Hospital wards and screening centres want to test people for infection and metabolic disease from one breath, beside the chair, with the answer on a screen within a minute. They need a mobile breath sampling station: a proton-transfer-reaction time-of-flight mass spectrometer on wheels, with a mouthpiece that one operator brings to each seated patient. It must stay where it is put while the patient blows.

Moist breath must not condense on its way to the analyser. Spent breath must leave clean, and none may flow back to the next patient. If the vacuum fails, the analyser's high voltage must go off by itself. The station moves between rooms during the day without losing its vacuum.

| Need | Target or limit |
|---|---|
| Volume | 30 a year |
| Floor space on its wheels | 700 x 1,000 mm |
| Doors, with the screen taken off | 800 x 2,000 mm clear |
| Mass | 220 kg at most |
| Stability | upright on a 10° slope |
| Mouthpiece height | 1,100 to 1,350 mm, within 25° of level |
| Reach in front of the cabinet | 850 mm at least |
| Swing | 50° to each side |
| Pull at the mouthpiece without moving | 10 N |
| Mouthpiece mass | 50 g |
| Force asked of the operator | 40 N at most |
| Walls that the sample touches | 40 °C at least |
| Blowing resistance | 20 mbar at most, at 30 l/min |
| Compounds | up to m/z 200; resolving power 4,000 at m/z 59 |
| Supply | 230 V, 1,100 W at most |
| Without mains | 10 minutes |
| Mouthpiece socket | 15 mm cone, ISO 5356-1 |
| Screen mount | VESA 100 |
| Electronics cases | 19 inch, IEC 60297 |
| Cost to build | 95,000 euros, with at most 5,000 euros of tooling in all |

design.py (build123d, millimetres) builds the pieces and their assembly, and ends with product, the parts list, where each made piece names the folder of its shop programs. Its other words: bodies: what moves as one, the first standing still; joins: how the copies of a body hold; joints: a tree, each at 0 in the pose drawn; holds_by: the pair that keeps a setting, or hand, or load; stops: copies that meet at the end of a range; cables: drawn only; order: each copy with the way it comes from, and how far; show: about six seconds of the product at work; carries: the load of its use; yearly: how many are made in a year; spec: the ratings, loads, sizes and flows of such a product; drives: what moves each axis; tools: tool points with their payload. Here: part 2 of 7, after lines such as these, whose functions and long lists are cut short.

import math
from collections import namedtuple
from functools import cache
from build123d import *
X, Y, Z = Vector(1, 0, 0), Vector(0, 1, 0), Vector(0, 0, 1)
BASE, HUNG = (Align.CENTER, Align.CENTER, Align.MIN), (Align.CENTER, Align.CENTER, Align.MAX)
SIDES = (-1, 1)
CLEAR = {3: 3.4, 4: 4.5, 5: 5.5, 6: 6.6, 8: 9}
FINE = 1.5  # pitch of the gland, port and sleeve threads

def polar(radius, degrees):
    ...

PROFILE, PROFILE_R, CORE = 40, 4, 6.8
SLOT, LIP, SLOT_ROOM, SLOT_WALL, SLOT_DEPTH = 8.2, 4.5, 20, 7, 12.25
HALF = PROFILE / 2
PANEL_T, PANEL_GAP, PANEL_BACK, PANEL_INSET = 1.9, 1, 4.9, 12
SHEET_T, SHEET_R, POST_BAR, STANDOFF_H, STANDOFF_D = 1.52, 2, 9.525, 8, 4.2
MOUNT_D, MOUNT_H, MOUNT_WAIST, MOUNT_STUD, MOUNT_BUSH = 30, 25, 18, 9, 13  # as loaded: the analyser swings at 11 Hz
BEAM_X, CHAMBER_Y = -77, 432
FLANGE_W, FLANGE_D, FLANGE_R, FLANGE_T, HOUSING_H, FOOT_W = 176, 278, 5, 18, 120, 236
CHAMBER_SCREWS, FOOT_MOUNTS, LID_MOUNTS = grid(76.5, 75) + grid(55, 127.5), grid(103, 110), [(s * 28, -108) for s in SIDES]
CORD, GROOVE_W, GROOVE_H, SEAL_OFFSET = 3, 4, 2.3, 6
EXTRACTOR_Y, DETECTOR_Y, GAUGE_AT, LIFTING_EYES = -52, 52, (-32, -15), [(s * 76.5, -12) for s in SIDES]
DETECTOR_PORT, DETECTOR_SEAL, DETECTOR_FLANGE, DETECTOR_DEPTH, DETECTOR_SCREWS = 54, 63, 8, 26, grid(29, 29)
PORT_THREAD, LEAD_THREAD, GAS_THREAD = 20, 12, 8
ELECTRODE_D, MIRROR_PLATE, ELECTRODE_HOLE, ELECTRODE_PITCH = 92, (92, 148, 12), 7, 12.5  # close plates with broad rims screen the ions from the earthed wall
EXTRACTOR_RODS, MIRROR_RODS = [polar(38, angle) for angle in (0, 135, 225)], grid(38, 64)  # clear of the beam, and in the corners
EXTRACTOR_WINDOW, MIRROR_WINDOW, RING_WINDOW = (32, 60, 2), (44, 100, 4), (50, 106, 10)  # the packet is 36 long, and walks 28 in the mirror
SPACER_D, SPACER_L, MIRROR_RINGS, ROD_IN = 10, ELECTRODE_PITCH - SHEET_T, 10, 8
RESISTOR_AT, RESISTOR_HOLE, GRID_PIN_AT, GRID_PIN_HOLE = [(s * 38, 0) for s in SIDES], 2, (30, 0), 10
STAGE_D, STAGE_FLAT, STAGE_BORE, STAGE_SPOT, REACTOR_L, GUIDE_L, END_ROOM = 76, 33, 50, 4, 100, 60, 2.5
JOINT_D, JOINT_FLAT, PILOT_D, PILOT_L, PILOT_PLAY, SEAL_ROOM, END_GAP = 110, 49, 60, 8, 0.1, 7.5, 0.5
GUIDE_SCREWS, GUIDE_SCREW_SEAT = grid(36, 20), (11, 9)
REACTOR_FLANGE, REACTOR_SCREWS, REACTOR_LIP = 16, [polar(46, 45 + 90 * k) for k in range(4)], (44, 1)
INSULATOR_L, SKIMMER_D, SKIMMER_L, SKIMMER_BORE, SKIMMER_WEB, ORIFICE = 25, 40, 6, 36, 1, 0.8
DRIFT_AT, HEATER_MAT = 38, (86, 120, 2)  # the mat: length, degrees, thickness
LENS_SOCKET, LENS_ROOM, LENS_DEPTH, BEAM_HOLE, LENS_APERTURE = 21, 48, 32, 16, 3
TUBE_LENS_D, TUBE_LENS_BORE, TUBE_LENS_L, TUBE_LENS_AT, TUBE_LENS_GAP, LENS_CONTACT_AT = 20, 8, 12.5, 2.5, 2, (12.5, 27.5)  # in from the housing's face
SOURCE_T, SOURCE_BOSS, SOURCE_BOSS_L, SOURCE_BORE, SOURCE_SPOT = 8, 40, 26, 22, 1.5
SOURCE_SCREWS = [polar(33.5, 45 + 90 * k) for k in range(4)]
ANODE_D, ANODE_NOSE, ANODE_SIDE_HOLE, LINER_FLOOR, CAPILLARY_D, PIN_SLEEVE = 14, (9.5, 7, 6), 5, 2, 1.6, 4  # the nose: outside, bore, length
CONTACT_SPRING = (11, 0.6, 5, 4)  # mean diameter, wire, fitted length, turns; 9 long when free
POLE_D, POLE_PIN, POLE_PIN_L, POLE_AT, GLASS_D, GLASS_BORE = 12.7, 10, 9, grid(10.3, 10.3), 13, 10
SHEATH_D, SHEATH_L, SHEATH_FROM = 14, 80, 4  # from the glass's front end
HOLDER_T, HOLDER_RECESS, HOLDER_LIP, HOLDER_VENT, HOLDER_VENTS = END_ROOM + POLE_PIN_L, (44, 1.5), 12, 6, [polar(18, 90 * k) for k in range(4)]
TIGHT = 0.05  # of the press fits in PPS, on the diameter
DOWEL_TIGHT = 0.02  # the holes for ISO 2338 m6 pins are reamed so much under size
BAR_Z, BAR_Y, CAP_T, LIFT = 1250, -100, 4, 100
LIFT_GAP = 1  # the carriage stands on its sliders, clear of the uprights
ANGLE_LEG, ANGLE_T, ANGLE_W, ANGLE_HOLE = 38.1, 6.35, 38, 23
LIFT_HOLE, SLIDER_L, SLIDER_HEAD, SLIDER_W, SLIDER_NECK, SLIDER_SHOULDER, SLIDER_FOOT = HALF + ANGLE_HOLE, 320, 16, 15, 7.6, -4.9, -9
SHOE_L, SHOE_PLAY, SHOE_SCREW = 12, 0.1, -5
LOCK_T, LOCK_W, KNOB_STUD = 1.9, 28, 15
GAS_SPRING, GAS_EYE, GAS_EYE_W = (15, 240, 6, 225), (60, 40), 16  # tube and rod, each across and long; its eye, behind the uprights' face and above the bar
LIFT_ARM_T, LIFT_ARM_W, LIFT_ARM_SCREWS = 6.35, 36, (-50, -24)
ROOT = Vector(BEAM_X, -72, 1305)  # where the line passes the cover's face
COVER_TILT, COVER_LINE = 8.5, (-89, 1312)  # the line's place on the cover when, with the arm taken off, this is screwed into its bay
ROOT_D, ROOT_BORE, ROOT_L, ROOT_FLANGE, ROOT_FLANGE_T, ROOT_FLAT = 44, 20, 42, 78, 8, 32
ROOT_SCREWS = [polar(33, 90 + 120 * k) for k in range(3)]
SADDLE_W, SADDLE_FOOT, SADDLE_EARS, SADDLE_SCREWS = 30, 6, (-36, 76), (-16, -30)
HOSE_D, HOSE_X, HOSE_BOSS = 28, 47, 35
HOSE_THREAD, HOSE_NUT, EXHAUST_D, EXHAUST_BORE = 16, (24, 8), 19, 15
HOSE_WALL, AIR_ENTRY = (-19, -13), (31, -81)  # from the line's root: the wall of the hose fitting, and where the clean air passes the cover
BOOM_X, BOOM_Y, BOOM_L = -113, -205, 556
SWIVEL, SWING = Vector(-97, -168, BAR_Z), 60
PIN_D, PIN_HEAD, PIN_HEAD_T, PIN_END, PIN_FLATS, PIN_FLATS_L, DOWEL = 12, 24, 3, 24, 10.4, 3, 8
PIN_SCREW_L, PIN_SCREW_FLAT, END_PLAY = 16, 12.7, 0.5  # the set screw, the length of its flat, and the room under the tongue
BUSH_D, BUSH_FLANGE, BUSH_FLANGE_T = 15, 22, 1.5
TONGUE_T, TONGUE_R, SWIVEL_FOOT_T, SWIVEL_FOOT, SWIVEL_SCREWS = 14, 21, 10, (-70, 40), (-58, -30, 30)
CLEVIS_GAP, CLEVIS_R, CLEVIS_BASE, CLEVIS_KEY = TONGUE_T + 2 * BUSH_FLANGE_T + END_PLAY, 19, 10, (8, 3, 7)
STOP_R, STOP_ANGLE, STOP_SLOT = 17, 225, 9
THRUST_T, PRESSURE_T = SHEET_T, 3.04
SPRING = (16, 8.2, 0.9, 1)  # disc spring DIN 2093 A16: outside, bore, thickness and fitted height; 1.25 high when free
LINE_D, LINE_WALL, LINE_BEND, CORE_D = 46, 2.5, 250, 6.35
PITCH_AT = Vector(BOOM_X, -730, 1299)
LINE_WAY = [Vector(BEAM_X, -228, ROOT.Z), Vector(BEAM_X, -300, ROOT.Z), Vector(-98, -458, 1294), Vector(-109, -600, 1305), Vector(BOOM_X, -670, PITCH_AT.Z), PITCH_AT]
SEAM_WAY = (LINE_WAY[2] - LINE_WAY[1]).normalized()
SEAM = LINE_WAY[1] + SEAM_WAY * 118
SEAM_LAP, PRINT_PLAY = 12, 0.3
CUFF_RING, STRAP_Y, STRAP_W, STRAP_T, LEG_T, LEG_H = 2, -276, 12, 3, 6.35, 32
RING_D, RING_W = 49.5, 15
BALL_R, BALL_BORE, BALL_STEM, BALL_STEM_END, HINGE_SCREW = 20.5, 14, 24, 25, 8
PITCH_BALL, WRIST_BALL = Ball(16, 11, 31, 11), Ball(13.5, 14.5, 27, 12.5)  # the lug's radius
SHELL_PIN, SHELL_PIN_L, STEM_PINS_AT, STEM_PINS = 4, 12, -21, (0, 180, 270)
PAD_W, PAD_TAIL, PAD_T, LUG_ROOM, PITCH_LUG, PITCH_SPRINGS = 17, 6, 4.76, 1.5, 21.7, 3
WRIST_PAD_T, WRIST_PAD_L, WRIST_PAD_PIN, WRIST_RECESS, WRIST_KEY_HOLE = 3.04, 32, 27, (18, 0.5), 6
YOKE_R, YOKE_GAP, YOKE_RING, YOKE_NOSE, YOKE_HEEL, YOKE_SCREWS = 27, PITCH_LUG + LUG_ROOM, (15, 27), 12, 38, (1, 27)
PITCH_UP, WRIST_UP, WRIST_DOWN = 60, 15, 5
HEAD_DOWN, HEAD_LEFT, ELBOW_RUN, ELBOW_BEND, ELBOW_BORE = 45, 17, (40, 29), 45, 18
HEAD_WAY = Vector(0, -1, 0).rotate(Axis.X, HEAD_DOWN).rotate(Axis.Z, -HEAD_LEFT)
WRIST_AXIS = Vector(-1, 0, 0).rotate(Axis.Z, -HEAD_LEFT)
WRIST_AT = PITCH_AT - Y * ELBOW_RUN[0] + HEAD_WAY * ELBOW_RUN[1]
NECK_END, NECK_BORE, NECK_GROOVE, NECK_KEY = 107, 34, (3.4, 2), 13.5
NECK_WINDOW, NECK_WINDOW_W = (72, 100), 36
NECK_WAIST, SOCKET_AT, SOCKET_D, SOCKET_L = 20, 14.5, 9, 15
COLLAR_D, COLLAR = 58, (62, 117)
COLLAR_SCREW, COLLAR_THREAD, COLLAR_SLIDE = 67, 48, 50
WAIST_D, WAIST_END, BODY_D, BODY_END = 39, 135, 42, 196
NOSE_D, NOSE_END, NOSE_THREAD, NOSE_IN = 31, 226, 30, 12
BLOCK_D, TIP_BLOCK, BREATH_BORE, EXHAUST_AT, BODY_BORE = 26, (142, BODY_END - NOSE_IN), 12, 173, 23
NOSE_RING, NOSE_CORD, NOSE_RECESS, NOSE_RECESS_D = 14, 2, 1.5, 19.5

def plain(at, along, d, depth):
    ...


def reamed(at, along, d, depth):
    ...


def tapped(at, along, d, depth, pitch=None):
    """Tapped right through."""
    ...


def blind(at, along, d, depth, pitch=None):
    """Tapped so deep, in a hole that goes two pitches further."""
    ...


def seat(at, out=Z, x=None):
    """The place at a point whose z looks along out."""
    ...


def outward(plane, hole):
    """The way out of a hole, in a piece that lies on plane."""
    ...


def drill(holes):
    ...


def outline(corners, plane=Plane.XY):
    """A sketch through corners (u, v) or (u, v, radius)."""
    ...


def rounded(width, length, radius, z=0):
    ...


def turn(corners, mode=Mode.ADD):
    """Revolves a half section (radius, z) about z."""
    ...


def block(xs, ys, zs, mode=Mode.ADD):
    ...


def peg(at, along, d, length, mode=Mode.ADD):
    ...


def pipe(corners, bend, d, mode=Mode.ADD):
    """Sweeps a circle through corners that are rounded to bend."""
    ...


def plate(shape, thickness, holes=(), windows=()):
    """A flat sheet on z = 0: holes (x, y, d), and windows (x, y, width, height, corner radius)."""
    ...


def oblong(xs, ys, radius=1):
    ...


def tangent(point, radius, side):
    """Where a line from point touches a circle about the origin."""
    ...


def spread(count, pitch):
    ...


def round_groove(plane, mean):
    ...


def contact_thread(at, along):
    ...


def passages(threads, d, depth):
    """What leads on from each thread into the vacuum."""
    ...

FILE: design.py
def barrel(d, start, end):
    """The half section of a cylinder with both edges chamfered."""
    return [(d / 2 - 0.5, start), (d / 2, start + 0.5), (d / 2, end - 0.5), (d / 2 - 0.5, end)]


LENS_R, LENS_L, LENS_RIM, LENS_BORE = BEAM_HOLE / 2 + 0.025, 5, (19, 1.5), 12
LENS_OUT = [(LENS_R - 0.5, -LENS_L), (LENS_R, 0.5 - LENS_L), (LENS_R, -1.1), (LENS_R - 0.2, -1.1), (LENS_R - 0.2, 0), (LENS_RIM[0] / 2, 0), (LENS_RIM[0] / 2, LENS_RIM[1])]


def make_lens():
    """The earthed exit of the lens stack, pressed into the flight chamber's wall."""
    with BuildPart() as part:
        turn(LENS_OUT + [(LENS_APERTURE / 2, LENS_RIM[1]), (LENS_APERTURE / 2, 0), (LENS_BORE / 2, 0), (LENS_BORE / 2, -LENS_L)])
    return part.part


TUBE_LENS_OUT = barrel(TUBE_LENS_D + TIGHT, 0, TUBE_LENS_L)


def make_lens_electrode():
    """The first draws the ions from the skimmer; the second brings them, nearly parallel, through the exit."""
    with BuildPart() as part:
        turn(TUBE_LENS_OUT + [(TUBE_LENS_BORE / 2, TUBE_LENS_L), (TUBE_LENS_BORE / 2, 0)])
    return part.part


LENS_BOSS, LENS_BOSS_END, LENS_LAND_D, LENS_VENT = 28, -5, 18, 5
LENS_LAND = (-TUBE_LENS_AT - TUBE_LENS_L - TUBE_LENS_GAP, -TUBE_LENS_AT - TUBE_LENS_L)
LENS_HOLDER_OUT = [*barrel(LENS_ROOM + TIGHT, -LENS_DEPTH, -LENS_SOCKET), (LENS_BOSS / 2, -LENS_SOCKET), (LENS_BOSS / 2, LENS_BOSS_END)]
LENS_SEATS = [[(TUBE_LENS_D / 2, end), (TUBE_LENS_D / 2, land), (LENS_LAND_D / 2, land)] for end, land in zip((-LENS_DEPTH, LENS_BOSS_END), LENS_LAND)]
LENS_HOLDER_HOLES = [plain((*polar(LENS_BOSS / 2, angle), sum(LENS_LAND) / 2), (*polar(-1, angle), 0), LENS_VENT, 7) for angle in spread(6, 50)]
LENS_HOLDER_HOLES += [plain((-d / 2, 0, -depth), X, PIN_SLEEVE + 2, (d - TUBE_LENS_D) / 2 + 2) for d, depth in zip((LENS_BOSS, LENS_ROOM + TIGHT), LENS_CONTACT_AT)]


def make_lens_holder():
    """The origin lies in the extractor housing's face; the gap between its two electrodes is vented. PPS in place of PEEK"""
    with BuildPart() as part:
        turn(LENS_HOLDER_OUT + LENS_SEATS[1] + LENS_SEATS[0][::-1])
        drill(LENS_HOLDER_HOLES)
    return part.part


PUSH_PORT, PULL_PORT = [tapped((x, EXTRACTOR_Y + y, FLANGE_T), -Z, LEAD_THREAD, FLANGE_T, FINE) for x, y in ((0, 0), GRID_PIN_AT)]
LID_TOP = [
    *[plain((x, y, FLANGE_T), -Z, CLEAR[8], FLANGE_T) for x, y in CHAMBER_SCREWS],
    *[blind((x, y, FLANGE_T), -Z, 8, MOUNT_STUD + 2) for x, y in LID_MOUNTS],
    *[blind((x, DETECTOR_Y + y, FLANGE_T), -Z, 5, 10) for x, y in DETECTOR_SCREWS],
    *[tapped((x, y, FLANGE_T), -Z, 8, FLANGE_T) for x, y in LIFTING_EYES],
    tapped((*GAUGE_AT, FLANGE_T), -Z, PORT_THREAD, FLANGE_T, FINE), PUSH_PORT, PULL_PORT,
]
LID_UNDER = [blind((-x, EXTRACTOR_Y + y, 0), Z, 4, ROD_IN + 1.5) for x, y in EXTRACTOR_RODS]  # the extractor hangs upside down


def make_chamber_lid():
    with BuildPart() as part:
        extrude(rounded(FLANGE_W, FLANGE_D, FLANGE_R), FLANGE_T)
        peg((0, DETECTOR_Y, 0), Z, DETECTOR_PORT, FLANGE_T, Mode.SUBTRACT)
        round_groove(Plane((0, DETECTOR_Y, FLANGE_T)), DETECTOR_SEAL)
        drill(LID_TOP + LID_UNDER)
    return part.part


def extractor_plate(holes=(), windows=()):
    with BuildSketch() as disc:
        Circle(ELECTRODE_D / 2)
    return plate(disc.sketch, SHEET_T, [(x, y, ELECTRODE_HOLE) for x, y in EXTRACTOR_RODS] + list(holes), windows)


def make_back_electrode():
    """The pin of the grid behind it passes through its hole."""
    return extractor_plate([(-GRID_PIN_AT[0], GRID_PIN_AT[1], GRID_PIN_HOLE)])


def make_grid_electrode():
    return extractor_plate(windows=[(0, 0, *EXTRACTOR_WINDOW)])


def mirror_plate(*windows):
    holes = [(x, y, ELECTRODE_HOLE) for x, y in MIRROR_RODS] + [(x, y, RESISTOR_HOLE) for x, y in RESISTOR_AT]
    return plate(rounded(*MIRROR_PLATE), SHEET_T, holes, [(0, 0, *size) for size in windows])


def make_mirror_plate():
    return mirror_plate()


def make_ring_electrode():
    return mirror_plate(RING_WINDOW)


def make_mirror_grid():
    return mirror_plate(MIRROR_WINDOW)


def pilot(d, face, way):
    """A spigot from its chamfered tip to the seal face, out of which it stands toward way."""
    r, tip = (d - PILOT_PLAY) / 2, face + way * PILOT_L
    return [(r - 0.5, tip), (r, tip - way * 0.5), (r, face)]


def socket(d, face, floor):
    """A pilot's bore from the seal face to its floor, with the O-ring's recess at its mouth."""
    seal = face + math.copysign(GROOVE_H, floor - face)
    return [((d + SEAL_ROOM) / 2, face), ((d + SEAL_ROOM) / 2, seal), (d / 2, seal), (d / 2, floor)]


def port_spots(ports):
    return [plain(port.at - port.along * STAGE_SPOT, port.along, PORT_THREAD + 12, STAGE_SPOT) for port in ports]


# Each stage's origin lies in its rear seal face, and z looks toward the source. A cage: the ends of its two holders.
PORT_REACH, SOCKET_DEPTH, LOWER_RODS = (STAGE_D - STAGE_BORE) / 2 - STAGE_SPOT, PILOT_L + END_GAP, [x for x, y in POLE_AT if y < 0]
GUIDE_CAGE, REACTOR_CAGE = [(start, start + length + 2 * END_ROOM) for start, length in ((0, GUIDE_L), (REACTOR_LIP[1] - PILOT_L, REACTOR_L))]
GUIDE_END, REACTOR_END = GUIDE_CAGE[1] - PILOT_L, REACTOR_CAGE[1] + SOCKET_DEPTH
GUIDE_OUT = pilot(PILOT_D, 0, -1) + barrel(JOINT_D, 0, GUIDE_END) + pilot(PILOT_D, GUIDE_END, 1)[::-1]
GUIDE_IN = [(STAGE_BORE / 2, GUIDE_CAGE[1]), (STAGE_BORE / 2, 0), (SKIMMER_D / 2, 0), (SKIMMER_D / 2, -SKIMMER_L), (SKIMMER_BORE / 2, -SKIMMER_L), (SKIMMER_BORE / 2, -PILOT_L)]
GUIDE_PORTS = [blind((JOINT_D / 2 - STAGE_SPOT, 0, GUIDE_END / 2), -X, PORT_THREAD, 12, FINE)]
GUIDE_SPOTS, GUIDE_CONTACTS = port_spots(GUIDE_PORTS), [contact_thread((x, -JOINT_FLAT, sum(GUIDE_CAGE) / 2), Y) for x in LOWER_RODS]
GUIDE_SIDE = GUIDE_PORTS + passages(GUIDE_PORTS, PORT_THREAD - 2, JOINT_FLAT - 20) + GUIDE_CONTACTS + passages(GUIDE_CONTACTS, PIN_SLEEVE + 2, JOINT_FLAT - 20)
GUIDE_FRONT = [blind((x, y, GUIDE_END), -Z, 6, 15) for x, y in REACTOR_SCREWS] + [plain((x, y, GUIDE_END), -Z, CLEAR[6], GUIDE_END) for x, y in GUIDE_SCREWS]
GUIDE_SEATS = [plain((x, y, GUIDE_END), -Z, *GUIDE_SCREW_SEAT) for x, y in GUIDE_SCREWS]


def make_guide_housing():
    """Screwed to the extractor housing, with a pilot at each end. The fittings seal on its spot face and on its flat."""
    with BuildPart() as part:
        turn(GUIDE_OUT + GUIDE_IN)
        block((-JOINT_D, JOINT_D), (-JOINT_D, -JOINT_FLAT), (0, GUIDE_END), Mode.SUBTRACT)
        drill(GUIDE_SPOTS + GUIDE_SIDE + GUIDE_SEATS + GUIDE_FRONT)
    return part.part


REACTOR_OUT = [*pilot(PILOT_D, 0, -1), *barrel(JOINT_D, 0, REACTOR_FLANGE), (STAGE_D / 2, REACTOR_FLANGE), *barrel(STAGE_D, 0, REACTOR_END)[2:]]
REACTOR_IN = [*socket(STAGE_BORE, REACTOR_END, REACTOR_CAGE[0]), (REACTOR_LIP[0] / 2, REACTOR_CAGE[0]), (REACTOR_LIP[0] / 2, -PILOT_L)]
REACTOR_PORTS = [tapped(way * (STAGE_D / 2 - STAGE_SPOT) + Z * sum(REACTOR_CAGE) / 2, -way, PORT_THREAD, 12, FINE) for way in (X, -X)]
REACTOR_SPOTS, DRIFT_CONTACT = port_spots(REACTOR_PORTS), contact_thread((0, -JOINT_FLAT, sum(REACTOR_CAGE) / 2 - DRIFT_AT), Y)
REACTOR_CONTACTS = [tapped((x, -STAGE_FLAT, sum(REACTOR_CAGE) / 2), Y, GAS_THREAD, 13) for x in LOWER_RODS] + [DRIFT_CONTACT]
REACTOR_SIDE = REACTOR_PORTS + REACTOR_CONTACTS + passages([DRIFT_CONTACT], PIN_SLEEVE + 2, JOINT_FLAT - 20)
REACTOR_FRONT = [blind((x, y, REACTOR_END), -Z, 4, 10) for x, y in SOURCE_SCREWS]
JOINT_HOLES = [plain((x, y, 0), Z, CLEAR[6], REACTOR_FLANGE) for x, y in REACTOR_SCREWS]


def make_stage_housing():
    """The reactor's: its flange is screwed to the guide housing through the insulator. The fittings seal on its spot faces and on its flats."""
    with BuildPart() as part:
        turn(REACTOR_OUT + REACTOR_IN)
        for flat, start in ((JOINT_FLAT, 0), (STAGE_FLAT, REACTOR_FLANGE + END_GAP)):
            block((-JOINT_D, JOINT_D), (-JOINT_D, -flat), (start, REACTOR_END), Mode.SUBTRACT)
        drill(REACTOR_SPOTS + REACTOR_SIDE + REACTOR_FRONT + JOINT_HOLES)
    return part.part


SKIMMER_OUT = barrel(SKIMMER_D + TIGHT, -SKIMMER_L, 0)


def make_skimmer():
    """A cup, pressed in against a lip; the origin is the mouth of its orifice."""
    with BuildPart() as part:
        turn(SKIMMER_OUT + [(ORIFICE / 2, 0), (ORIFICE / 2, -SKIMMER_WEB), (SKIMMER_BORE / 2, -SKIMMER_WEB), (SKIMMER_BORE / 2, -SKIMMER_L)])
    return part.part


SKIMMER_AT = INSULATOR_L - SOCKET_DEPTH
INSULATOR_OUT = barrel(JOINT_D, 0, INSULATOR_L)
INSULATOR_REAR = [*socket(PILOT_D, 0, SOCKET_DEPTH), (SKIMMER_BORE / 2, SOCKET_DEPTH)]
INSULATOR_FRONT = [*socket(PILOT_D, INSULATOR_L, SKIMMER_AT), (SKIMMER_D / 2, SKIMMER_AT), (SKIMMER_D / 2, SKIMMER_AT - SKIMMER_L), (SKIMMER_BORE / 2, SKIMMER_AT - SKIMMER_L)]
SKIMMER_CONTACT = contact_thread((0, -JOINT_FLAT, SKIMMER_AT - SKIMMER_L / 2), Y)
INSULATOR_SIDE = [SKIMMER_CONTACT] + passages([SKIMMER_CONTACT], PIN_SLEEVE + 0.2, JOINT_FLAT - SKIMMER_BORE / 2 - 1)
INSULATOR_HOLES = [hole._replace(depth=INSULATOR_L) for hole in JOINT_HOLES]


def make_stage_insulator():
    """Lets the reactor's skimmer float, and keeps the reactor's heat in; its screws load it with 3.3 MPa. PPS in place of PEEK"""
    with BuildPart() as part:
        turn(INSULATOR_OUT + INSULATOR_FRONT + INSULATOR_REAR[::-1])
        block((-JOINT_D, JOINT_D), (-JOINT_D, -JOINT_FLAT), (0, INSULATOR_L), Mode.SUBTRACT)
        drill(INSULATOR_SIDE + INSULATOR_HOLES)
    return part.part


SOURCE_END = SOURCE_T + SOURCE_BOSS_L
SOURCE_OUT = [*pilot(STAGE_BORE, 0, -1), (STAGE_D / 2, 0), (STAGE_D / 2, SOURCE_T), (SOURCE_BOSS / 2, SOURCE_T), (SOURCE_BOSS / 2, SOURCE_END - 1), (SOURCE_BOSS / 2 - 1, SOURCE_END)]
SOURCE_PORT_Z, SOURCE_FACE, SOURCE_REACH = SOURCE_T + 9, SOURCE_BOSS / 2 - SOURCE_SPOT, 7
SOURCE_PORTS = [tapped(way * SOURCE_FACE + Z * SOURCE_PORT_Z, -way, GAS_THREAD, SOURCE_FACE - 10) for way in (-X, X, Y)]  # water vapour, cathode, anode
SOURCE_HOLES = [plain((x, y, SOURCE_T), -Z, CLEAR[4], SOURCE_T) for x, y in SOURCE_SCREWS] + SOURCE_PORTS
SOURCE_SPOTS = [plain(port.at - port.along * SOURCE_SPOT, port.along, 14, SOURCE_SPOT) for port in SOURCE_PORTS]
SOURCE_INLET = SOURCE_END - 10


def make_source_body():
    """The earthed shell of the source, which comes off alone for cleaning; water vapour and the leads come in from the sides, the breath along the axis."""
    with BuildPart() as part:
        turn([(SOURCE_BORE / 2, -PILOT_L), *SOURCE_OUT, (LEAD_THREAD / 2, SOURCE_END), (LEAD_THREAD / 2, SOURCE_INLET), (SOURCE_BORE / 2, SOURCE_INLET)])
        drill(SOURCE_SPOTS + SOURCE_HOLES)
    return part.part


HOLDER_FLOOR = -SOCKET_DEPTH - HOLDER_RECESS[1]
LINER_R, LINER_END, ANODE_END = SOURCE_BORE / 2 - 0.05, HOLDER_FLOOR + END_GAP, SOURCE_INLET - LINER_FLOOR
LINER_OUT = barrel(2 * LINER_R, LINER_END, SOURCE_INLET)
LINER_IN = [(ANODE_D / 2 + NOSE_CORD, LINER_END), (ANODE_D / 2 + NOSE_CORD, HOLDER_FLOOR + NOSE_RECESS), (ANODE_D / 2, HOLDER_FLOOR + NOSE_RECESS), (ANODE_D / 2, ANODE_END)]
LINER_HOLES = [reamed(Z * SOURCE_PORT_Z - port.along * LINER_R, port.along, PIN_SLEEVE, 5) for port in SOURCE_PORTS]


def make_source_liner():
    """Its holes are tight on the fittings' insulating noses and its end seals on the pole holder, so that no gas path leads from the anode to earthed metal."""
    with BuildPart() as part:
        turn(LINER_OUT + [(CAPILLARY_D / 2, SOURCE_INLET), (CAPILLARY_D / 2, ANODE_END)] + LINER_IN[::-1])
        drill(LINER_HOLES)
    return part.part


GLASS_L, GLASS_END = REACTOR_L - END_GAP, -SOCKET_DEPTH - END_ROOM - END_GAP  # the spring holds the glass on the rear holder, clear of the front one
ANODE_R, ANODE_SHOULDER = ANODE_D / 2 + 0.04, GLASS_END + CONTACT_SPRING[2]
ANODE_TIP, ANODE_FLOOR = ANODE_SHOULDER - ANODE_NOSE[2], ANODE_SHOULDER + 2
ANODE_OUT = [(ANODE_NOSE[0] / 2, ANODE_TIP), (ANODE_NOSE[0] / 2, ANODE_SHOULDER), (ANODE_R, ANODE_SHOULDER), (ANODE_R, ANODE_END - 0.5), (ANODE_R - 0.5, ANODE_END)]
ANODE_HOLE = plain((-ANODE_R, 0, SOURCE_PORT_Z), X, ANODE_SIDE_HOLE, 2 * ANODE_R)


def make_source_anode():
    """The discharge burns in its bore. Its nose leads gas and ions into the glass, and a spring on it feeds the glass's front end."""
    with BuildPart() as part:
        turn(ANODE_OUT + [(GLASS_BORE / 2, ANODE_END), (GLASS_BORE / 2, ANODE_FLOOR), (ANODE_NOSE[1] / 2, ANODE_FLOOR), (ANODE_NOSE[1] / 2, ANODE_TIP)])
        drill([ANODE_HOLE])
    return part.part


HOLDER_BORE = GLASS_D + 0.2
HOLDER_OUT = barrel(STAGE_BORE + TIGHT, 0, HOLDER_T)
HOLDER_END = [(HOLDER_RECESS[0] / 2, 0), (HOLDER_RECESS[0] / 2, HOLDER_RECESS[1]), (HOLDER_LIP / 2, HOLDER_RECESS[1])]
HOLDER_SEAT = [(HOLDER_LIP / 2, END_ROOM), (HOLDER_BORE / 2, END_ROOM), (HOLDER_BORE / 2, END_ROOM + SHEATH_FROM), (SHEATH_D / 2, END_ROOM + SHEATH_FROM), (SHEATH_D / 2, HOLDER_T)]
HOLDER_HOLES = [reamed((x, y, HOLDER_T), -Z, POLE_PIN, HOLDER_T) for x, y in POLE_AT] + [plain((x, y, HOLDER_T), -Z, HOLDER_VENT, HOLDER_T) for x, y in HOLDER_VENTS]


def make_pole_holder():
    """The gas leaves the glass through its recess and vents; at the front, its seat grips the glass's sheath. PPS in place of PEEK"""
    with BuildPart() as part:
        turn(HOLDER_OUT + (HOLDER_END + HOLDER_SEAT)[::-1])
        drill(HOLDER_HOLES)
    return part.part


POLE_END = [(POLE_PIN / 2 - 0.5, 0), ((POLE_PIN + TIGHT) / 2, 0.6), ((POLE_PIN + TIGHT) / 2, POLE_PIN_L), (POLE_D / 2, POLE_PIN_L)]


def pole_out(length):
    return POLE_END + [(r, length - z) for r, z in reversed(POLE_END)]


def pole(length):
    """Its shoulders lie between the two holders."""
    with BuildPart() as part:
        turn([(0, 0), *pole_out(length), (0, length)])
    return part.part


def make_pole_rod():
    return pole(REACTOR_L)


def make_guide_rod():
    return pole(GUIDE_L)


# ======== Carriage and swivel

ANGLE_HOLES = [plain((ANGLE_HOLE, ANGLE_T, 0), -Y, CLEAR[8], ANGLE_T), plain((ANGLE_T, ANGLE_HOLE, 0), -X, CLEAR[6], ANGLE_T)]


def make_angle_bracket():
    with BuildPart() as part:
        extrude(outline([(0, 0), (ANGLE_LEG, 0), (ANGLE_LEG, ANGLE_T), (ANGLE_T, ANGLE_T), (ANGLE_T, ANGLE_LEG), (0, ANGLE_LEG)]), ANGLE_W / 2, both=True)
        drill(ANGLE_HOLES)
    return part.part


SLIDER_ENDS = (LIFT_HOLE + SLIDER_HEAD - SLIDER_L, LIFT_HOLE + SLIDER_HEAD)
SLIDER_HOLES = [tapped((x, 0, LIFT_GAP), -Z, 6, LIFT_GAP - SLIDER_FOOT) for x in (-LIFT_HOLE, LIFT_HOLE)]
SLIDER_END_HOLES = [blind((x, 0, SHOE_SCREW), -X * s, 4, 10) for s, x in zip(SIDES, SLIDER_ENDS)]


def slot_section(half):
    return outline(half + [(-u, v) for u, v in reversed(half)], Plane.YZ)


def make_lift_slider():
    """Lies in an upright's slot, whose face is z = 0, and touches it only by the shoes on its ends."""
    with BuildPart() as part:
        section = slot_section([(SLIDER_NECK / 2, LIFT_GAP), (SLIDER_NECK / 2, SLIDER_SHOULDER), (SLIDER_W / 2, SLIDER_SHOULDER), (SLIDER_W / 2, SLIDER_FOOT)])
        extrude(Pos(SLIDER_ENDS[0], 0) * section, SLIDER_L, dir=X)
        drill(SLIDER_HOLES + SLIDER_END_HOLES)
    return part.part


SHOE_W, SHOE_SHOULDER, SHOE_KEEL = SLOT - 2 * SHOE_PLAY, -LIP - SHOE_PLAY, SHOE_PLAY - SLOT_DEPTH
SHOE_HOLE = plain((-SHOE_L / 2, 0, SHOE_SCREW), X, 4.1, SHOE_L)


def make_slider_shoe():
    """Runs between the slot's lips, under them and on its floor."""
    neck, wing = SHOE_W / 2, SLIDER_W / 2
    with BuildPart() as part:
        extrude(slot_section([(neck, 0), (neck, SHOE_SHOULDER), (wing, SHOE_SHOULDER), (wing, SLIDER_FOOT), (neck, SLIDER_FOOT), (neck, SHOE_KEEL)]), SHOE_L / 2, both=True)
        drill([SHOE_HOLE])
    return part.part


def make_lift_arm():
    """Reaches from the left stub into the tower, to the gas spring's eye"""
    (y, z), half, front, ear = GAS_EYE, LIFT_ARM_W / 2, LIFT_ARM_SCREWS[0] - 10, 12
    shape = outline([(front, -half, 4), (10, -half, 20), (y + ear, z - ear, 10), (y + ear, z + ear, 10), (y - ear, z + ear, 10), (-10, half, 20), (front, half, 4)])
    return plate(shape, LIFT_ARM_T, [(at, 0, CLEAR[6]) for at in LIFT_ARM_SCREWS] + [(y, z, CLEAR[6])])


def make_lock_plate():
    """Reaches from the left stub over the upright's outer slot. The knob squeezes that slot's lips between washer and nut, so the shoes feel nothing of it"""
    shape = oblong((LIFT_ARM_SCREWS[0] - 10, HALF + LOCK_W / 2), (-LOCK_W / 2, LOCK_W / 2), 5)
    return plate(shape, LOCK_T, [(at, 0, CLEAR[6]) for at in (*LIFT_ARM_SCREWS, HALF)])


ROOT_BACK = -PANEL_T - ROOT_FLANGE_T
ROOT_OUT = [(ROOT_FLANGE / 2, ROOT_BACK), (ROOT_FLANGE / 2, -PANEL_T), (ROOT_D / 2, -PANEL_T), (ROOT_D / 2, ROOT_L - 1), (ROOT_D / 2 - 1, ROOT_L)]
ROOT_IN = [(ROOT_BORE / 2 + 3, ROOT_BACK), (ROOT_BORE / 2, ROOT_BACK + 3), (ROOT_BORE / 2, ROOT_L - 1), (ROOT_BORE / 2 + 1, ROOT_L)]
ROOT_HOLES = [tapped(Vector(x, y, ROOT_BACK).rotate(Axis.Z, -COVER_TILT), Z, 3, ROOT_FLANGE_T) for x, y in ROOT_SCREWS]
ROOT_HOLES += [tapped((0, -ROOT_D / 2, -y), Y, 5, ROOT_D / 2 - 8) for y in SADDLE_SCREWS]


def make_root_bush():
    """The line leaves the tower through it, and the exhaust passes its flange's flat; z looks forward from the cover's face."""
    with BuildPart() as part:
        turn(ROOT_OUT + ROOT_IN[::-1])
        block((ROOT_FLAT, ROOT_FLANGE), (-ROOT_FLANGE, ROOT_FLANGE), (ROOT_BACK, 0), Mode.SUBTRACT)
        drill(ROOT_HOLES)
    return part.part


SADDLE_BASE, SADDLE_Y, SADDLE_SEAT = BAR_Z + HALF - ROOT.Z, BAR_Y - ROOT.Y, 8


def make_root_saddle():
    """Cradles the root bush, and holds the black hose's fitting beside it, its nut in a hexagon pocket; the origin is the bush's."""
    back, front, foot = SADDLE_Y + 21, SADDLE_Y + 21 - SADDLE_W - 6, SADDLE_BASE + SADDLE_FOOT
    with BuildPart() as part:
        with BuildSketch(Plane.XZ.offset(-back)):
            add(outline([(SADDLE_EARS[0] - 9, SADDLE_BASE), (SADDLE_EARS[1] + 9, SADDLE_BASE), (SADDLE_EARS[1] + 9, foot, 2), (HOSE_X + HOSE_BOSS / 2, foot, 3),
                         (HOSE_X + HOSE_BOSS / 2, -4), (-ROOT_D / 2 - 4, -4, 2), (-ROOT_D / 2 - 4, foot, 3), (SADDLE_EARS[0] - 9, foot, 2)]))
            with Locations((HOSE_X, 0)):
                Circle(HOSE_BOSS / 2)
            Circle(ROOT_D / 2, mode=Mode.SUBTRACT)
        extrude(amount=back - front)
        drill([plain((HOSE_X, front, 0), Y, HOSE_BOSS + 2, HOSE_WALL[0] - front), plain((HOSE_X, front, 0), Y, HOSE_THREAD + 0.5, back - front)])
        with BuildSketch(Plane.XZ.offset(-back)) as pocket, Locations((HOSE_X, 0)):
            RegularPolygon(HOSE_NUT[0] / 2 + PRINT_PLAY, 6, major_radius=False)
        extrude(pocket.sketch, back - HOSE_WALL[1], mode=Mode.SUBTRACT)
        drill([plain((x, SADDLE_Y, SADDLE_BASE), Z, CLEAR[6], SADDLE_FOOT) for x in SADDLE_EARS])
        for y in SADDLE_SCREWS:
            drill([plain((0, y, SADDLE_BASE), Z, CLEAR[5], 20), plain((0, y, SADDLE_BASE), Z, 10, SADDLE_SEAT)])
    return part.part


SWIVEL_BACK = BAR_Y - HALF - SWIVEL.Y
SWIVEL_FRONT = SWIVEL_BACK - SWIVEL_FOOT_T
STOP_SWEEP = SWING - math.degrees((STOP_SLOT - DOWEL) / 2 / STOP_R)
PIN_HOLE = reamed((0, 0, TONGUE_T / 2), -Z, PIN_D, TONGUE_T)
PIN_SCREW = tapped((TONGUE_R, 0, 0), -X, 6, PIN_SCREW_L)
SWIVEL_FOOT_HOLES = [plain((x, SWIVEL_FRONT, 0), Y, CLEAR[8], SWIVEL_FOOT_T) for x in SWIVEL_SCREWS]
SWIVEL_SPOTS = [plain((x, SWIVEL_FRONT - 7, 0), Y, 16, 7) for x in SWIVEL_SCREWS[1:]]


def swivel_plan():
    """Foot and tongue from above, about the pin."""
    with BuildSketch() as sketch:
        add(outline([(SWIVEL_FOOT[0], SWIVEL_BACK), (SWIVEL_FOOT[0], SWIVEL_FRONT, 2), (-TONGUE_R, SWIVEL_FRONT, 7), (-TONGUE_R, 0), (TONGUE_R, 0),
                     (TONGUE_R, SWIVEL_FRONT, 7), (SWIVEL_FOOT[1], SWIVEL_FRONT, 2), (SWIVEL_FOOT[1], SWIVEL_BACK)]))
        Circle(TONGUE_R)
    return sketch.sketch


def stop_slot(z=0):
    """The stop dowel's way through the tongue, open to the rim."""
    with BuildSketch(Plane.XY.offset(z)) as sketch:
        SlotArc(Edge.make_circle(STOP_R, start_angle=STOP_ANGLE - STOP_SWEEP, end_angle=STOP_ANGLE + STOP_SWEEP), STOP_SLOT)
        for angle in (STOP_ANGLE + s * STOP_SWEEP for s in SIDES):
            with Locations(polar(STOP_R + STOP_SLOT / 2, angle)):
                SlotCenterToCenter(STOP_SLOT, STOP_SLOT, rotation=angle)
    return sketch.sketch


def make_swivel_bracket():
    """A screw close on each side of the tongue shares the boom's moment."""
    with BuildPart() as part:
        extrude(swivel_plan(), HALF, both=True)
        for s in SIDES:
            block((-60, 60), (-60, SWIVEL_FRONT), (s * TONGUE_T / 2, s * HALF), Mode.SUBTRACT)
        extrude(stop_slot(), TONGUE_T / 2, both=True, mode=Mode.SUBTRACT)
        drill([PIN_HOLE, PIN_SCREW, *SWIVEL_SPOTS, *SWIVEL_FOOT_HOLES])
    return part.part


CLEVIS_X, CLEVIS_END = BOOM_X - SWIVEL.X, BOOM_Y - SWIVEL.Y
CLEVIS_FLOOR, CHEEKS = CLEVIS_END + CLEVIS_BASE, [(s * CLEVIS_GAP - END_PLAY) / 2 for s in SIDES]
CLEVIS_HOLES = [reamed((0, 0, HALF), -Z, BUSH_D, PROFILE), reamed((*polar(STOP_R, STOP_ANGLE), HALF), -Z, DOWEL - DOWEL_TIGHT, PROFILE)]
CLEVIS_SCREW = plain((CLEVIS_X, CLEVIS_FLOOR, 0), -Y, CLEAR[8], CLEVIS_BASE)


def clevis_plan():
    left, right = (CLEVIS_X - HALF, CLEVIS_FLOOR), (CLEVIS_X + HALF, CLEVIS_END)
    with BuildSketch() as sketch:
        with BuildLine():
            Polyline(tangent(left, CLEVIS_R, -1), left, (left[0], CLEVIS_END), right, tangent(right, CLEVIS_R, 1))
            ThreePointArc(tangent(right, CLEVIS_R, 1), polar(CLEVIS_R, 45), tangent(left, CLEVIS_R, -1))
        make_face()
    return sketch.sketch


def make_boom_clevis():
    """Two keys clock it in the boom's slots. Its upper bush rests on the tongue, and the lower one has end play."""
    wide, long, high = CLEVIS_KEY
    with BuildPart() as part:
        extrude(clevis_plan(), HALF, both=True)
        block((-80, 80), (CLEVIS_FLOOR, 80), CHEEKS, Mode.SUBTRACT)
        for s in SIDES:
            block((CLEVIS_X - wide / 2, CLEVIS_X + wide / 2), (CLEVIS_END - long, CLEVIS_END), (s * (HALF - high), s * HALF))
        drill([*CLEVIS_HOLES, CLEVIS_SCREW])
    return part.part


PIN_SEAT, PIN_R = -HALF - THRUST_T, PIN_D / 2 - 0.015
PIN_OUT = [(PIN_HEAD / 2 - 0.5, PIN_SEAT - PIN_HEAD_T), (PIN_HEAD / 2, PIN_SEAT - PIN_HEAD_T + 0.5), (PIN_HEAD / 2, PIN_SEAT), (PIN_R, PIN_SEAT), (PIN_R, PIN_END - 0.3), (PIN_R - 0.3, PIN_END)]
PIN_THREAD = blind((0, 0, PIN_END), -Z, 8, 13)
PIN_FLAT_AT = TONGUE_R - PIN_SCREW_L


def make_swivel_pin():
    """A set screw holds it by its long flat, wherever its head puts it. The end flats keep the pressure disc still, so that the swivel does not work the drag screw loose."""
    with BuildPart() as part:
        turn([(0, PIN_OUT[0][1]), *PIN_OUT, (0, PIN_END)])
        for s in SIDES:
            block((-PIN_D, PIN_D), (s * PIN_FLATS / 2, s * PIN_D), (PIN_END - PIN_FLATS_L, PIN_END), Mode.SUBTRACT)
        block((PIN_FLAT_AT, PIN_D), (-PIN_D, PIN_D), (-PIN_SCREW_FLAT / 2, PIN_SCREW_FLAT / 2), Mode.SUBTRACT)
        drill([PIN_THREAD])
    return part.part


BUSH_R, BUSH_BORE, BUSH_L = BUSH_D / 2 + 0.02, PIN_D + 0.05, HALF + CHEEKS[0] - 0.3
BUSH_OUT = [(BUSH_FLANGE / 2 - 0.7, -BUSH_FLANGE_T), (BUSH_FLANGE / 2, 0.7 - BUSH_FLANGE_T), (BUSH_FLANGE / 2, 0), (BUSH_R - 0.2, 0), (BUSH_R - 0.2, 1.1), (BUSH_R, 1.1), (BUSH_R, BUSH_L - 0.5), (BUSH_R - 0.4, BUSH_L)]


def make_swivel_bush():
    with BuildPart() as part:
        turn([(BUSH_BORE / 2, -BUSH_FLANGE_T), *BUSH_OUT, (BUSH_BORE / 2, BUSH_L)])
    return part.part


def washer(outside, bore, thickness):
    with BuildPart() as part:
        Cylinder(outside / 2, thickness, align=BASE)
        Hole(bore / 2)
    return part.part


def make_swivel_friction_washer():
    return washer(PIN_HEAD, PIN_D + 0.4, THRUST_T)


def make_pressure_disc():
    with BuildPart() as part:
        with BuildSketch():
            Circle(PIN_HEAD / 2)
            add(Circle(PIN_D / 2 + 0.15, mode=Mode.PRIVATE) & Rectangle(PIN_HEAD, PIN_FLATS + 0.25, mode=Mode.PRIVATE), mode=Mode.SUBTRACT)
        extrude(amount=PRESSURE_T)
    return part.part


# ======== Sample line: each hinge is a hollow ball between two lugs, so that the heated core runs through unbroken

LINE_R, LINE_BORE = LINE_D / 2, LINE_D - 2 * LINE_WALL

BALL_BACK = -math.sqrt(BALL_R**2 - (BALL_STEM / 2) ** 2)
STEM_HOLES = [reamed((*polar(BALL_STEM / 2, a), STEM_PINS_AT), (*polar(-1, a), 0), SHELL_PIN - DOWEL_TIGHT, 6) for a in STEM_PINS]


def ball_face(ball):
    return math.sqrt(BALL_R**2 - ball.nose**2), ball.nose


def ball_in(ball):
    """The bore opens like a trumpet, so that the core bends over no edge."""
    r = BALL_BORE / 2
    return [(r + 1, -BALL_STEM_END), (r, 1 - BALL_STEM_END), (r, 4.2), (r + 1.5, 7), (ball.mouth / 2, ball.nose)]


def ball_threads(ball):
    return [tapped((s * ball.flat, 0, 0), -X * s, HINGE_SCREW, ball.flat - 5) for s in SIDES]


WRIST_RECESSES = [plain(hole.at, hole.along, *WRIST_RECESS) for hole in ball_threads(WRIST_BALL)]


def hinge_ball(ball, recesses=()):
    """Three pins hold its stem in the shell."""
    with BuildPart() as part:
        with BuildSketch(Plane.XZ):
            with BuildLine():
                Polyline(ball_face(ball), *ball_in(ball)[::-1], (BALL_STEM / 2 - 0.5, -BALL_STEM_END), (BALL_STEM / 2, 0.5 - BALL_STEM_END), (BALL_STEM / 2, BALL_BACK))
                ThreePointArc((BALL_STEM / 2, BALL_BACK), (BALL_R, 0), ball_face(ball))
            make_face()
        revolve(axis=Axis.Z)
        for s in SIDES:
            block((s * ball.flat, s * 30), (-30, 30), (-30, 30), Mode.SUBTRACT)
        drill([*recesses, *ball_threads(ball), *STEM_HOLES])
    return part.part


def make_pitch_ball():
    """Cut short, for the core to bend through the whole range."""
    return hinge_ball(PITCH_BALL)


def make_wrist_ball():
    """Its flats are recessed, so that the pads rub at their rims."""
    return hinge_ball(WRIST_BALL, WRIST_RECESSES)


def pad_outline(play=0, plane=Plane.XY):
    with BuildSketch(plane) as sketch, Locations((0, -PAD_TAIL / 2)):
        SlotCenterToCenter(PAD_TAIL, PAD_W + play, rotation=90)
    return sketch.sketch


def make_friction_pad():
    """Slides in a window of the yoke and cannot turn there, so its spring presses the elbow's lug whatever the lug measures."""
    return plate(pad_outline(), PAD_T, [(0, 0, HINGE_SCREW + 0.4)])


WRIST_PAD_HOLE = reamed((WRIST_PAD_PIN, 0, WRIST_PAD_T), -Z, SHELL_PIN - DOWEL_TIGHT, WRIST_PAD_T)


def make_wrist_pad():
    """Its tail is pinned in the neck; a disc spring presses it on the ball with no nylon between."""
    r = WRIST_BALL.lug
    with BuildPart() as part:
        with BuildSketch():
            add(outline([(0, -r), (WRIST_PAD_L, -r, 2), (WRIST_PAD_L, r, 2), (0, r)]))
            Circle(r)
            Circle(HINGE_SCREW / 2 + 0.15, mode=Mode.SUBTRACT)
        extrude(amount=WRIST_PAD_T)
        drill([WRIST_PAD_HOLE])
    return part.part


@cache
def ball_room(flat):
    with BuildPart() as part:
        Sphere(BALL_R + PRINT_PLAY, rotation=(0, 90, 0))
        Box(2 * flat, 60, 60, mode=Mode.INTERSECT)
    return part.part


def trim(hinge, first, last):
    """Takes away the sector from first to last degrees about a hinge, counted from its z toward its y."""
    rim = [polar(36, first + (last - first) * k / 12) for k in range(13)]
    extrude(outline([(0, 0)] + rim, Plane(hinge.origin, x_dir=hinge.z_dir, z_dir=-hinge.x_dir)), 40, both=True, mode=Mode.SUBTRACT)


def ball_end(hinge, ball, up, down):
    """The fixed side of a hinge: faces that stop the other shell, room for its lugs, the ball's seat and the holes for its pins."""
    trim(hinge, down, up)
    peg(hinge.origin - hinge.x_dir * 30, hinge.x_dir, 2 * ball.lug + 1, 60, Mode.SUBTRACT)
    add(hinge.location * ball_room(ball.flat + PRINT_PLAY), mode=Mode.SUBTRACT)
    peg(hinge.origin, -hinge.z_dir, BALL_STEM + 0.2, BALL_STEM_END, Mode.SUBTRACT)
    drill([plain(hinge.from_local_coords(hole.at + hole.along), outward(hinge, hole), SHELL_PIN + 0.1, 16) for hole in STEM_HOLES])


def make_rear_shell():
    """The origin is the middle of its mouth."""
    way = [p - LINE_WAY[0] for p in (*LINE_WAY[:2], SEAM)]
    with BuildPart() as part:
        pipe(way, LINE_BEND, LINE_D)
        pipe(way, LINE_BEND, LINE_BORE, Mode.SUBTRACT)
        peg((0, 0, 0), -Y, LINE_BORE + 1, 4)
        peg((0, 0, 0), -Y, ROOT_BORE, 4, Mode.SUBTRACT)
    return part.part


def make_middle_shell():
    """The origin is the pitch hinge."""
    way = [p - PITCH_AT for p in (SEAM, *LINE_WAY[2:])]
    with BuildPart() as part:
        pipe(way, LINE_BEND, LINE_D)
        pipe(way[:-1] + [Y * (BALL_STEM_END + 3)], LINE_BEND, LINE_BORE, Mode.SUBTRACT)
        peg(way[0] - SEAM_WAY * SEAM_LAP, SEAM_WAY, LINE_BORE - PRINT_PLAY, SEAM_LAP + 1)
        peg(way[0], SEAM_WAY, LINE_BORE + 1, 4)
        peg(way[0] - SEAM_WAY * SEAM_LAP, SEAM_WAY, LINE_BORE - 5, SEAM_LAP + 4, Mode.SUBTRACT)
        ball_end(Plane.XZ, PITCH_BALL, 90 + PITCH_UP / 2, -90 - PITCH_UP / 2)
        peg((0, 0, 0), Y, ELBOW_BORE, BALL_STEM_END + 4, Mode.SUBTRACT)
    return part.part


def make_elbow():
    """The origin is the pitch hinge."""
    wrist = Plane(WRIST_AT - PITCH_AT, x_dir=-WRIST_AXIS, z_dir=HEAD_WAY)
    way = [Y * 15, -Y * ELBOW_RUN[0], wrist.origin + HEAD_WAY * 3]
    slope, reach = math.tan(math.radians(WRIST_UP)), RING_W - 1
    with BuildPart() as part:
        pipe(way, ELBOW_BEND, LINE_D)
        pipe(way, ELBOW_BEND, ELBOW_BORE, Mode.SUBTRACT)
        trim(Plane.XZ, 90 - PITCH_UP / 2, 270 - PITCH_UP / 2)
        peg(-X * PITCH_LUG, X, 2 * PITCH_BALL.lug, 2 * PITCH_LUG)
        add(Plane.XZ.location * ball_room(PITCH_BALL.flat), mode=Mode.SUBTRACT)
        for way in (X, -X):
            drill([plain(way * PITCH_LUG, way, 2 * PITCH_BALL.lug + 3, 10), plain((0, 0, 0), way, HINGE_SCREW + PRINT_PLAY, 30)])
        with Locations(seat(-Y * PITCH_BALL.nose, -Y)):
            Cone(PITCH_BALL.mouth / 2, ELBOW_BORE / 2 - 1, 22, align=BASE, mode=Mode.SUBTRACT)
        waist = [(LINE_R + 0.3, 1), (LINE_R + 0.3 - slope * (reach + 1), -reach), (LINE_R + 2, -reach - 6), (LINE_R + 6, -reach), (LINE_R + 6, 1)]
        revolve(outline(waist, Plane(wrist.origin, x_dir=wrist.y_dir, z_dir=wrist.x_dir)), Axis(wrist.origin, HEAD_WAY), mode=Mode.SUBTRACT)
        ball_end(wrist, WRIST_BALL, 90 + WRIST_UP, -90 - WRIST_DOWN)
    return part.part


def make_neck():
    """Finger and thumb reach the head's plug and its push-in fitting through the two windows; the collar's set screws run in the groove."""
    lug, flat, play = WRIST_BALL.lug, WRIST_BALL.flat, 0.1
    with BuildPart() as part:
        turn([(0, -lug), (LINE_R, -lug), (LINE_R, NECK_END - 1), (LINE_R - 1, NECK_END), (NECK_BORE / 2, NECK_END), (NECK_BORE / 2, WRIST_PAD_L + 12), (NECK_WAIST / 2, WRIST_PAD_L + 3), (NECK_WAIST / 2, 10), (0, 10)])
        with BuildSketch(Plane.YZ):
            Rectangle(60, 30, align=(Align.CENTER, Align.MAX))
            Circle(lug - 0.2, mode=Mode.SUBTRACT)
        extrude(amount=30, both=True, mode=Mode.SUBTRACT)
        add(ball_room(flat + PRINT_PLAY), mode=Mode.SUBTRACT)
        for s in SIDES:
            block((s * (flat - play), s * (flat + WRIST_PAD_T + play)), (-lug - play, lug + play), (-lug, WRIST_PAD_L + play), Mode.SUBTRACT)
        drill([plain(-X * LINE_R, X, SPRING[0] + 1, LINE_D), plain((-LINE_R, 0, WRIST_PAD_PIN), X, SHELL_PIN + play, LINE_D)])
        block((-12, 12), (-NECK_WINDOW_W / 2, -NECK_KEY - 2 * play), (NECK_WINDOW[1], NECK_END))
        peg((SOCKET_AT, 0, NECK_WINDOW[0]), -Z, SOCKET_D + 3, SOCKET_L)
        peg((SOCKET_AT, 0, NECK_WINDOW[0]), -Z, SOCKET_D + 2 * play, SOCKET_L, Mode.SUBTRACT)
        extrude(Plane.YZ * oblong((-NECK_WINDOW_W / 2, NECK_WINDOW_W / 2), NECK_WINDOW, 4), LINE_D, both=True, mode=Mode.SUBTRACT)
        wide, deep = NECK_GROOVE
        turn([(r, COLLAR_SCREW + s * wide / 2) for r, s in ((LINE_R - deep, -1), (LINE_R + 1, -1), (LINE_R + 1, 1), (LINE_R - deep, 1))], Mode.SUBTRACT)
    return part.part


def make_green_ring():
    """A key reaches the wrist's screws through its two holes"""
    with BuildPart() as part:
        turn([(LINE_R + 0.1, -RING_W / 2), (RING_D / 2, -RING_W / 2, 0.6), (RING_D / 2, RING_W / 2, 0.6), (LINE_R + 0.1, RING_W / 2)])
        drill([plain(-X * RING_D / 2, X, WRIST_KEY_HOLE, RING_D)])
    return part.part


STRAP_SIDE, STRAP_BASE = BOOM_X - HALF - BEAM_X, BAR_Z + HALF - ROOT.Z


def make_line_strap():
    """An eye for the rear shell, on a foot that hooks over the boom's far side."""
    eye = LINE_R + PRINT_PLAY
    with BuildPart() as part:
        foot = [(STRAP_SIDE, STRAP_BASE - LEG_H), (STRAP_SIDE, STRAP_BASE), (STRAP_SIDE + PROFILE, STRAP_BASE), (STRAP_SIDE + PROFILE, STRAP_BASE + 5),
                (STRAP_SIDE - LEG_T, STRAP_BASE + 5, 4), (STRAP_SIDE - LEG_T, STRAP_BASE - LEG_H)]
        extrude(outline(foot, Plane.XZ), 15, both=True)
        with BuildSketch(Plane.XZ):
            add(outline([(STRAP_SIDE, STRAP_BASE + 1), (STRAP_SIDE + PROFILE, STRAP_BASE + 1), (10, -20), (-22, 6)]))
            Circle(eye + STRAP_T)
            Circle(eye, mode=Mode.SUBTRACT)
        extrude(amount=STRAP_W / 2, both=True)
        drill([plain((STRAP_SIDE, 0, STRAP_BASE - HALF), -X, CLEAR[8], LEG_T)])
    return part.part


YOKE_BASE, YOKE_BORE = BAR_Z + HALF - PITCH_AT.Z, LINE_D + 0.3
PAD_PLAY = 0.3
YOKE_HOLES = [plain((-YOKE_R, y, YOKE_BASE - HALF), X, CLEAR[6], YOKE_R - HALF) for y in YOKE_SCREWS]


def yoke_side(plane=Plane.XY):
    """Cheek, ring and leg from the side, about the pitch hinge."""
    (front, back), low = YOKE_RING, YOKE_BASE - LEG_H
    return outline([(-YOKE_NOSE, YOKE_NOSE, YOKE_NOSE), (front, YOKE_NOSE), (front, YOKE_R), (back, YOKE_R), (back, YOKE_BASE), (YOKE_HEEL, YOKE_BASE), (YOKE_HEEL, low), (-YOKE_NOSE, low, 5)], plane)


def yoke_front(plane=Plane.XY):
    low = YOKE_BASE - LEG_H
    return outline([(-YOKE_R, low), (-HALF, low), (-HALF, YOKE_BASE), (YOKE_R, YOKE_BASE, 7), (YOKE_R, YOKE_R, YOKE_R - 2), (-YOKE_R, YOKE_R, YOKE_R - 2)], plane)


def yoke_gap(plane=Plane.XY):
    """The room between the cheeks, from the front."""
    top, low = YOKE_R + 10, YOKE_BASE - 10
    return outline([(-YOKE_GAP, top), (-YOKE_GAP, YOKE_BASE + 8, 10), (-HALF, YOKE_BASE), (-HALF, low), (YOKE_GAP, low), (YOKE_GAP, top)], plane)


def make_yoke():
    with BuildPart() as part:
        extrude(yoke_side(Plane.YZ), YOKE_R, both=True)
        extrude(yoke_front(Plane.XZ), 50, both=True, mode=Mode.INTERSECT)
        extrude(yoke_gap(Plane.XZ.offset(-YOKE_RING[0])), 40, dir=-Y, mode=Mode.SUBTRACT)
        peg((0, 0, 0), Y, YOKE_BORE, YOKE_RING[1], Mode.SUBTRACT)
        extrude(pad_outline(PAD_PLAY, Plane.YZ), YOKE_R, both=True, mode=Mode.SUBTRACT)
        drill(YOKE_HOLES)
    return part.part


# ======== Head: z runs from the wrist to the mouthpiece

COLLAR_OUT = [(COLLAR_D / 2 - 3, COLLAR[0]), (COLLAR_D / 2, COLLAR[0] + 3), (COLLAR_D / 2, COLLAR[1] - 1), (COLLAR_D / 2 - 1, COLLAR[1])]
RELIEF_L, RELIEF = 3, 1.1
COLLAR_STEP, COLLAR_BORE, BODY_BACK = NECK_END - RELIEF_L, LINE_D + 0.4, NECK_WINDOW[1]
COLLAR_IN = [(COLLAR_BORE / 2 + 0.5, COLLAR[0]), (COLLAR_BORE / 2, COLLAR[0] + 0.5), (COLLAR_BORE / 2, COLLAR_STEP), (COLLAR_THREAD / 2, COLLAR_STEP), (COLLAR_THREAD / 2, COLLAR[1])]
COLLAR_HOLES = [tapped((*polar(COLLAR_D / 2, a), COLLAR_SCREW), (*polar(-1, a), 0), 3, 8) for a in (240, 300)]


def make_collar():
    """A union nut that draws the head against the neck. With its set screws eased, it slides back and bares the neck's windows."""
    with BuildPart() as part:
        turn(COLLAR_OUT + COLLAR_IN[::-1])
        drill(COLLAR_HOLES)
    return part.part


def stud(d, tip, shoulder):
    """A fine thread from its chamfered tip to the relief at its shoulder."""
    way = math.copysign(1, shoulder - tip)
    return [(d / 2 - 1, tip), (d / 2, tip + way), (d / 2, shoulder - way * RELIEF_L), (d / 2 - RELIEF, shoulder - way * RELIEF_L), (d / 2 - RELIEF, shoulder)]


BODY_PILOT = [*barrel(NECK_BORE - PRINT_PLAY, BODY_BACK, NECK_END)[:2], ((NECK_BORE - PRINT_PLAY) / 2, NECK_END), (COLLAR_THREAD / 2 - 1, NECK_END), (COLLAR_THREAD / 2, NECK_END + 1)]
BODY_WAIST = [(WAIST_D / 2, COLLAR[1]), (WAIST_D / 2, WAIST_END), (BODY_D / 2, WAIST_END + 1.5)]
BODY_OUT = [*BODY_PILOT, (COLLAR_THREAD / 2, COLLAR[1]), *BODY_WAIST, (BODY_D / 2, BODY_END - 1.5), (BODY_D / 2 - 1.5, BODY_END)]
BODY_IN = [(BODY_BORE / 2, BODY_BACK), (BODY_BORE / 2, TIP_BLOCK[0]), (BLOCK_D / 2 + 0.05, TIP_BLOCK[0]), (BLOCK_D / 2 + 0.05, TIP_BLOCK[1] - 3), (NOSE_THREAD / 2, TIP_BLOCK[1] - 3), (NOSE_THREAD / 2, BODY_END)]
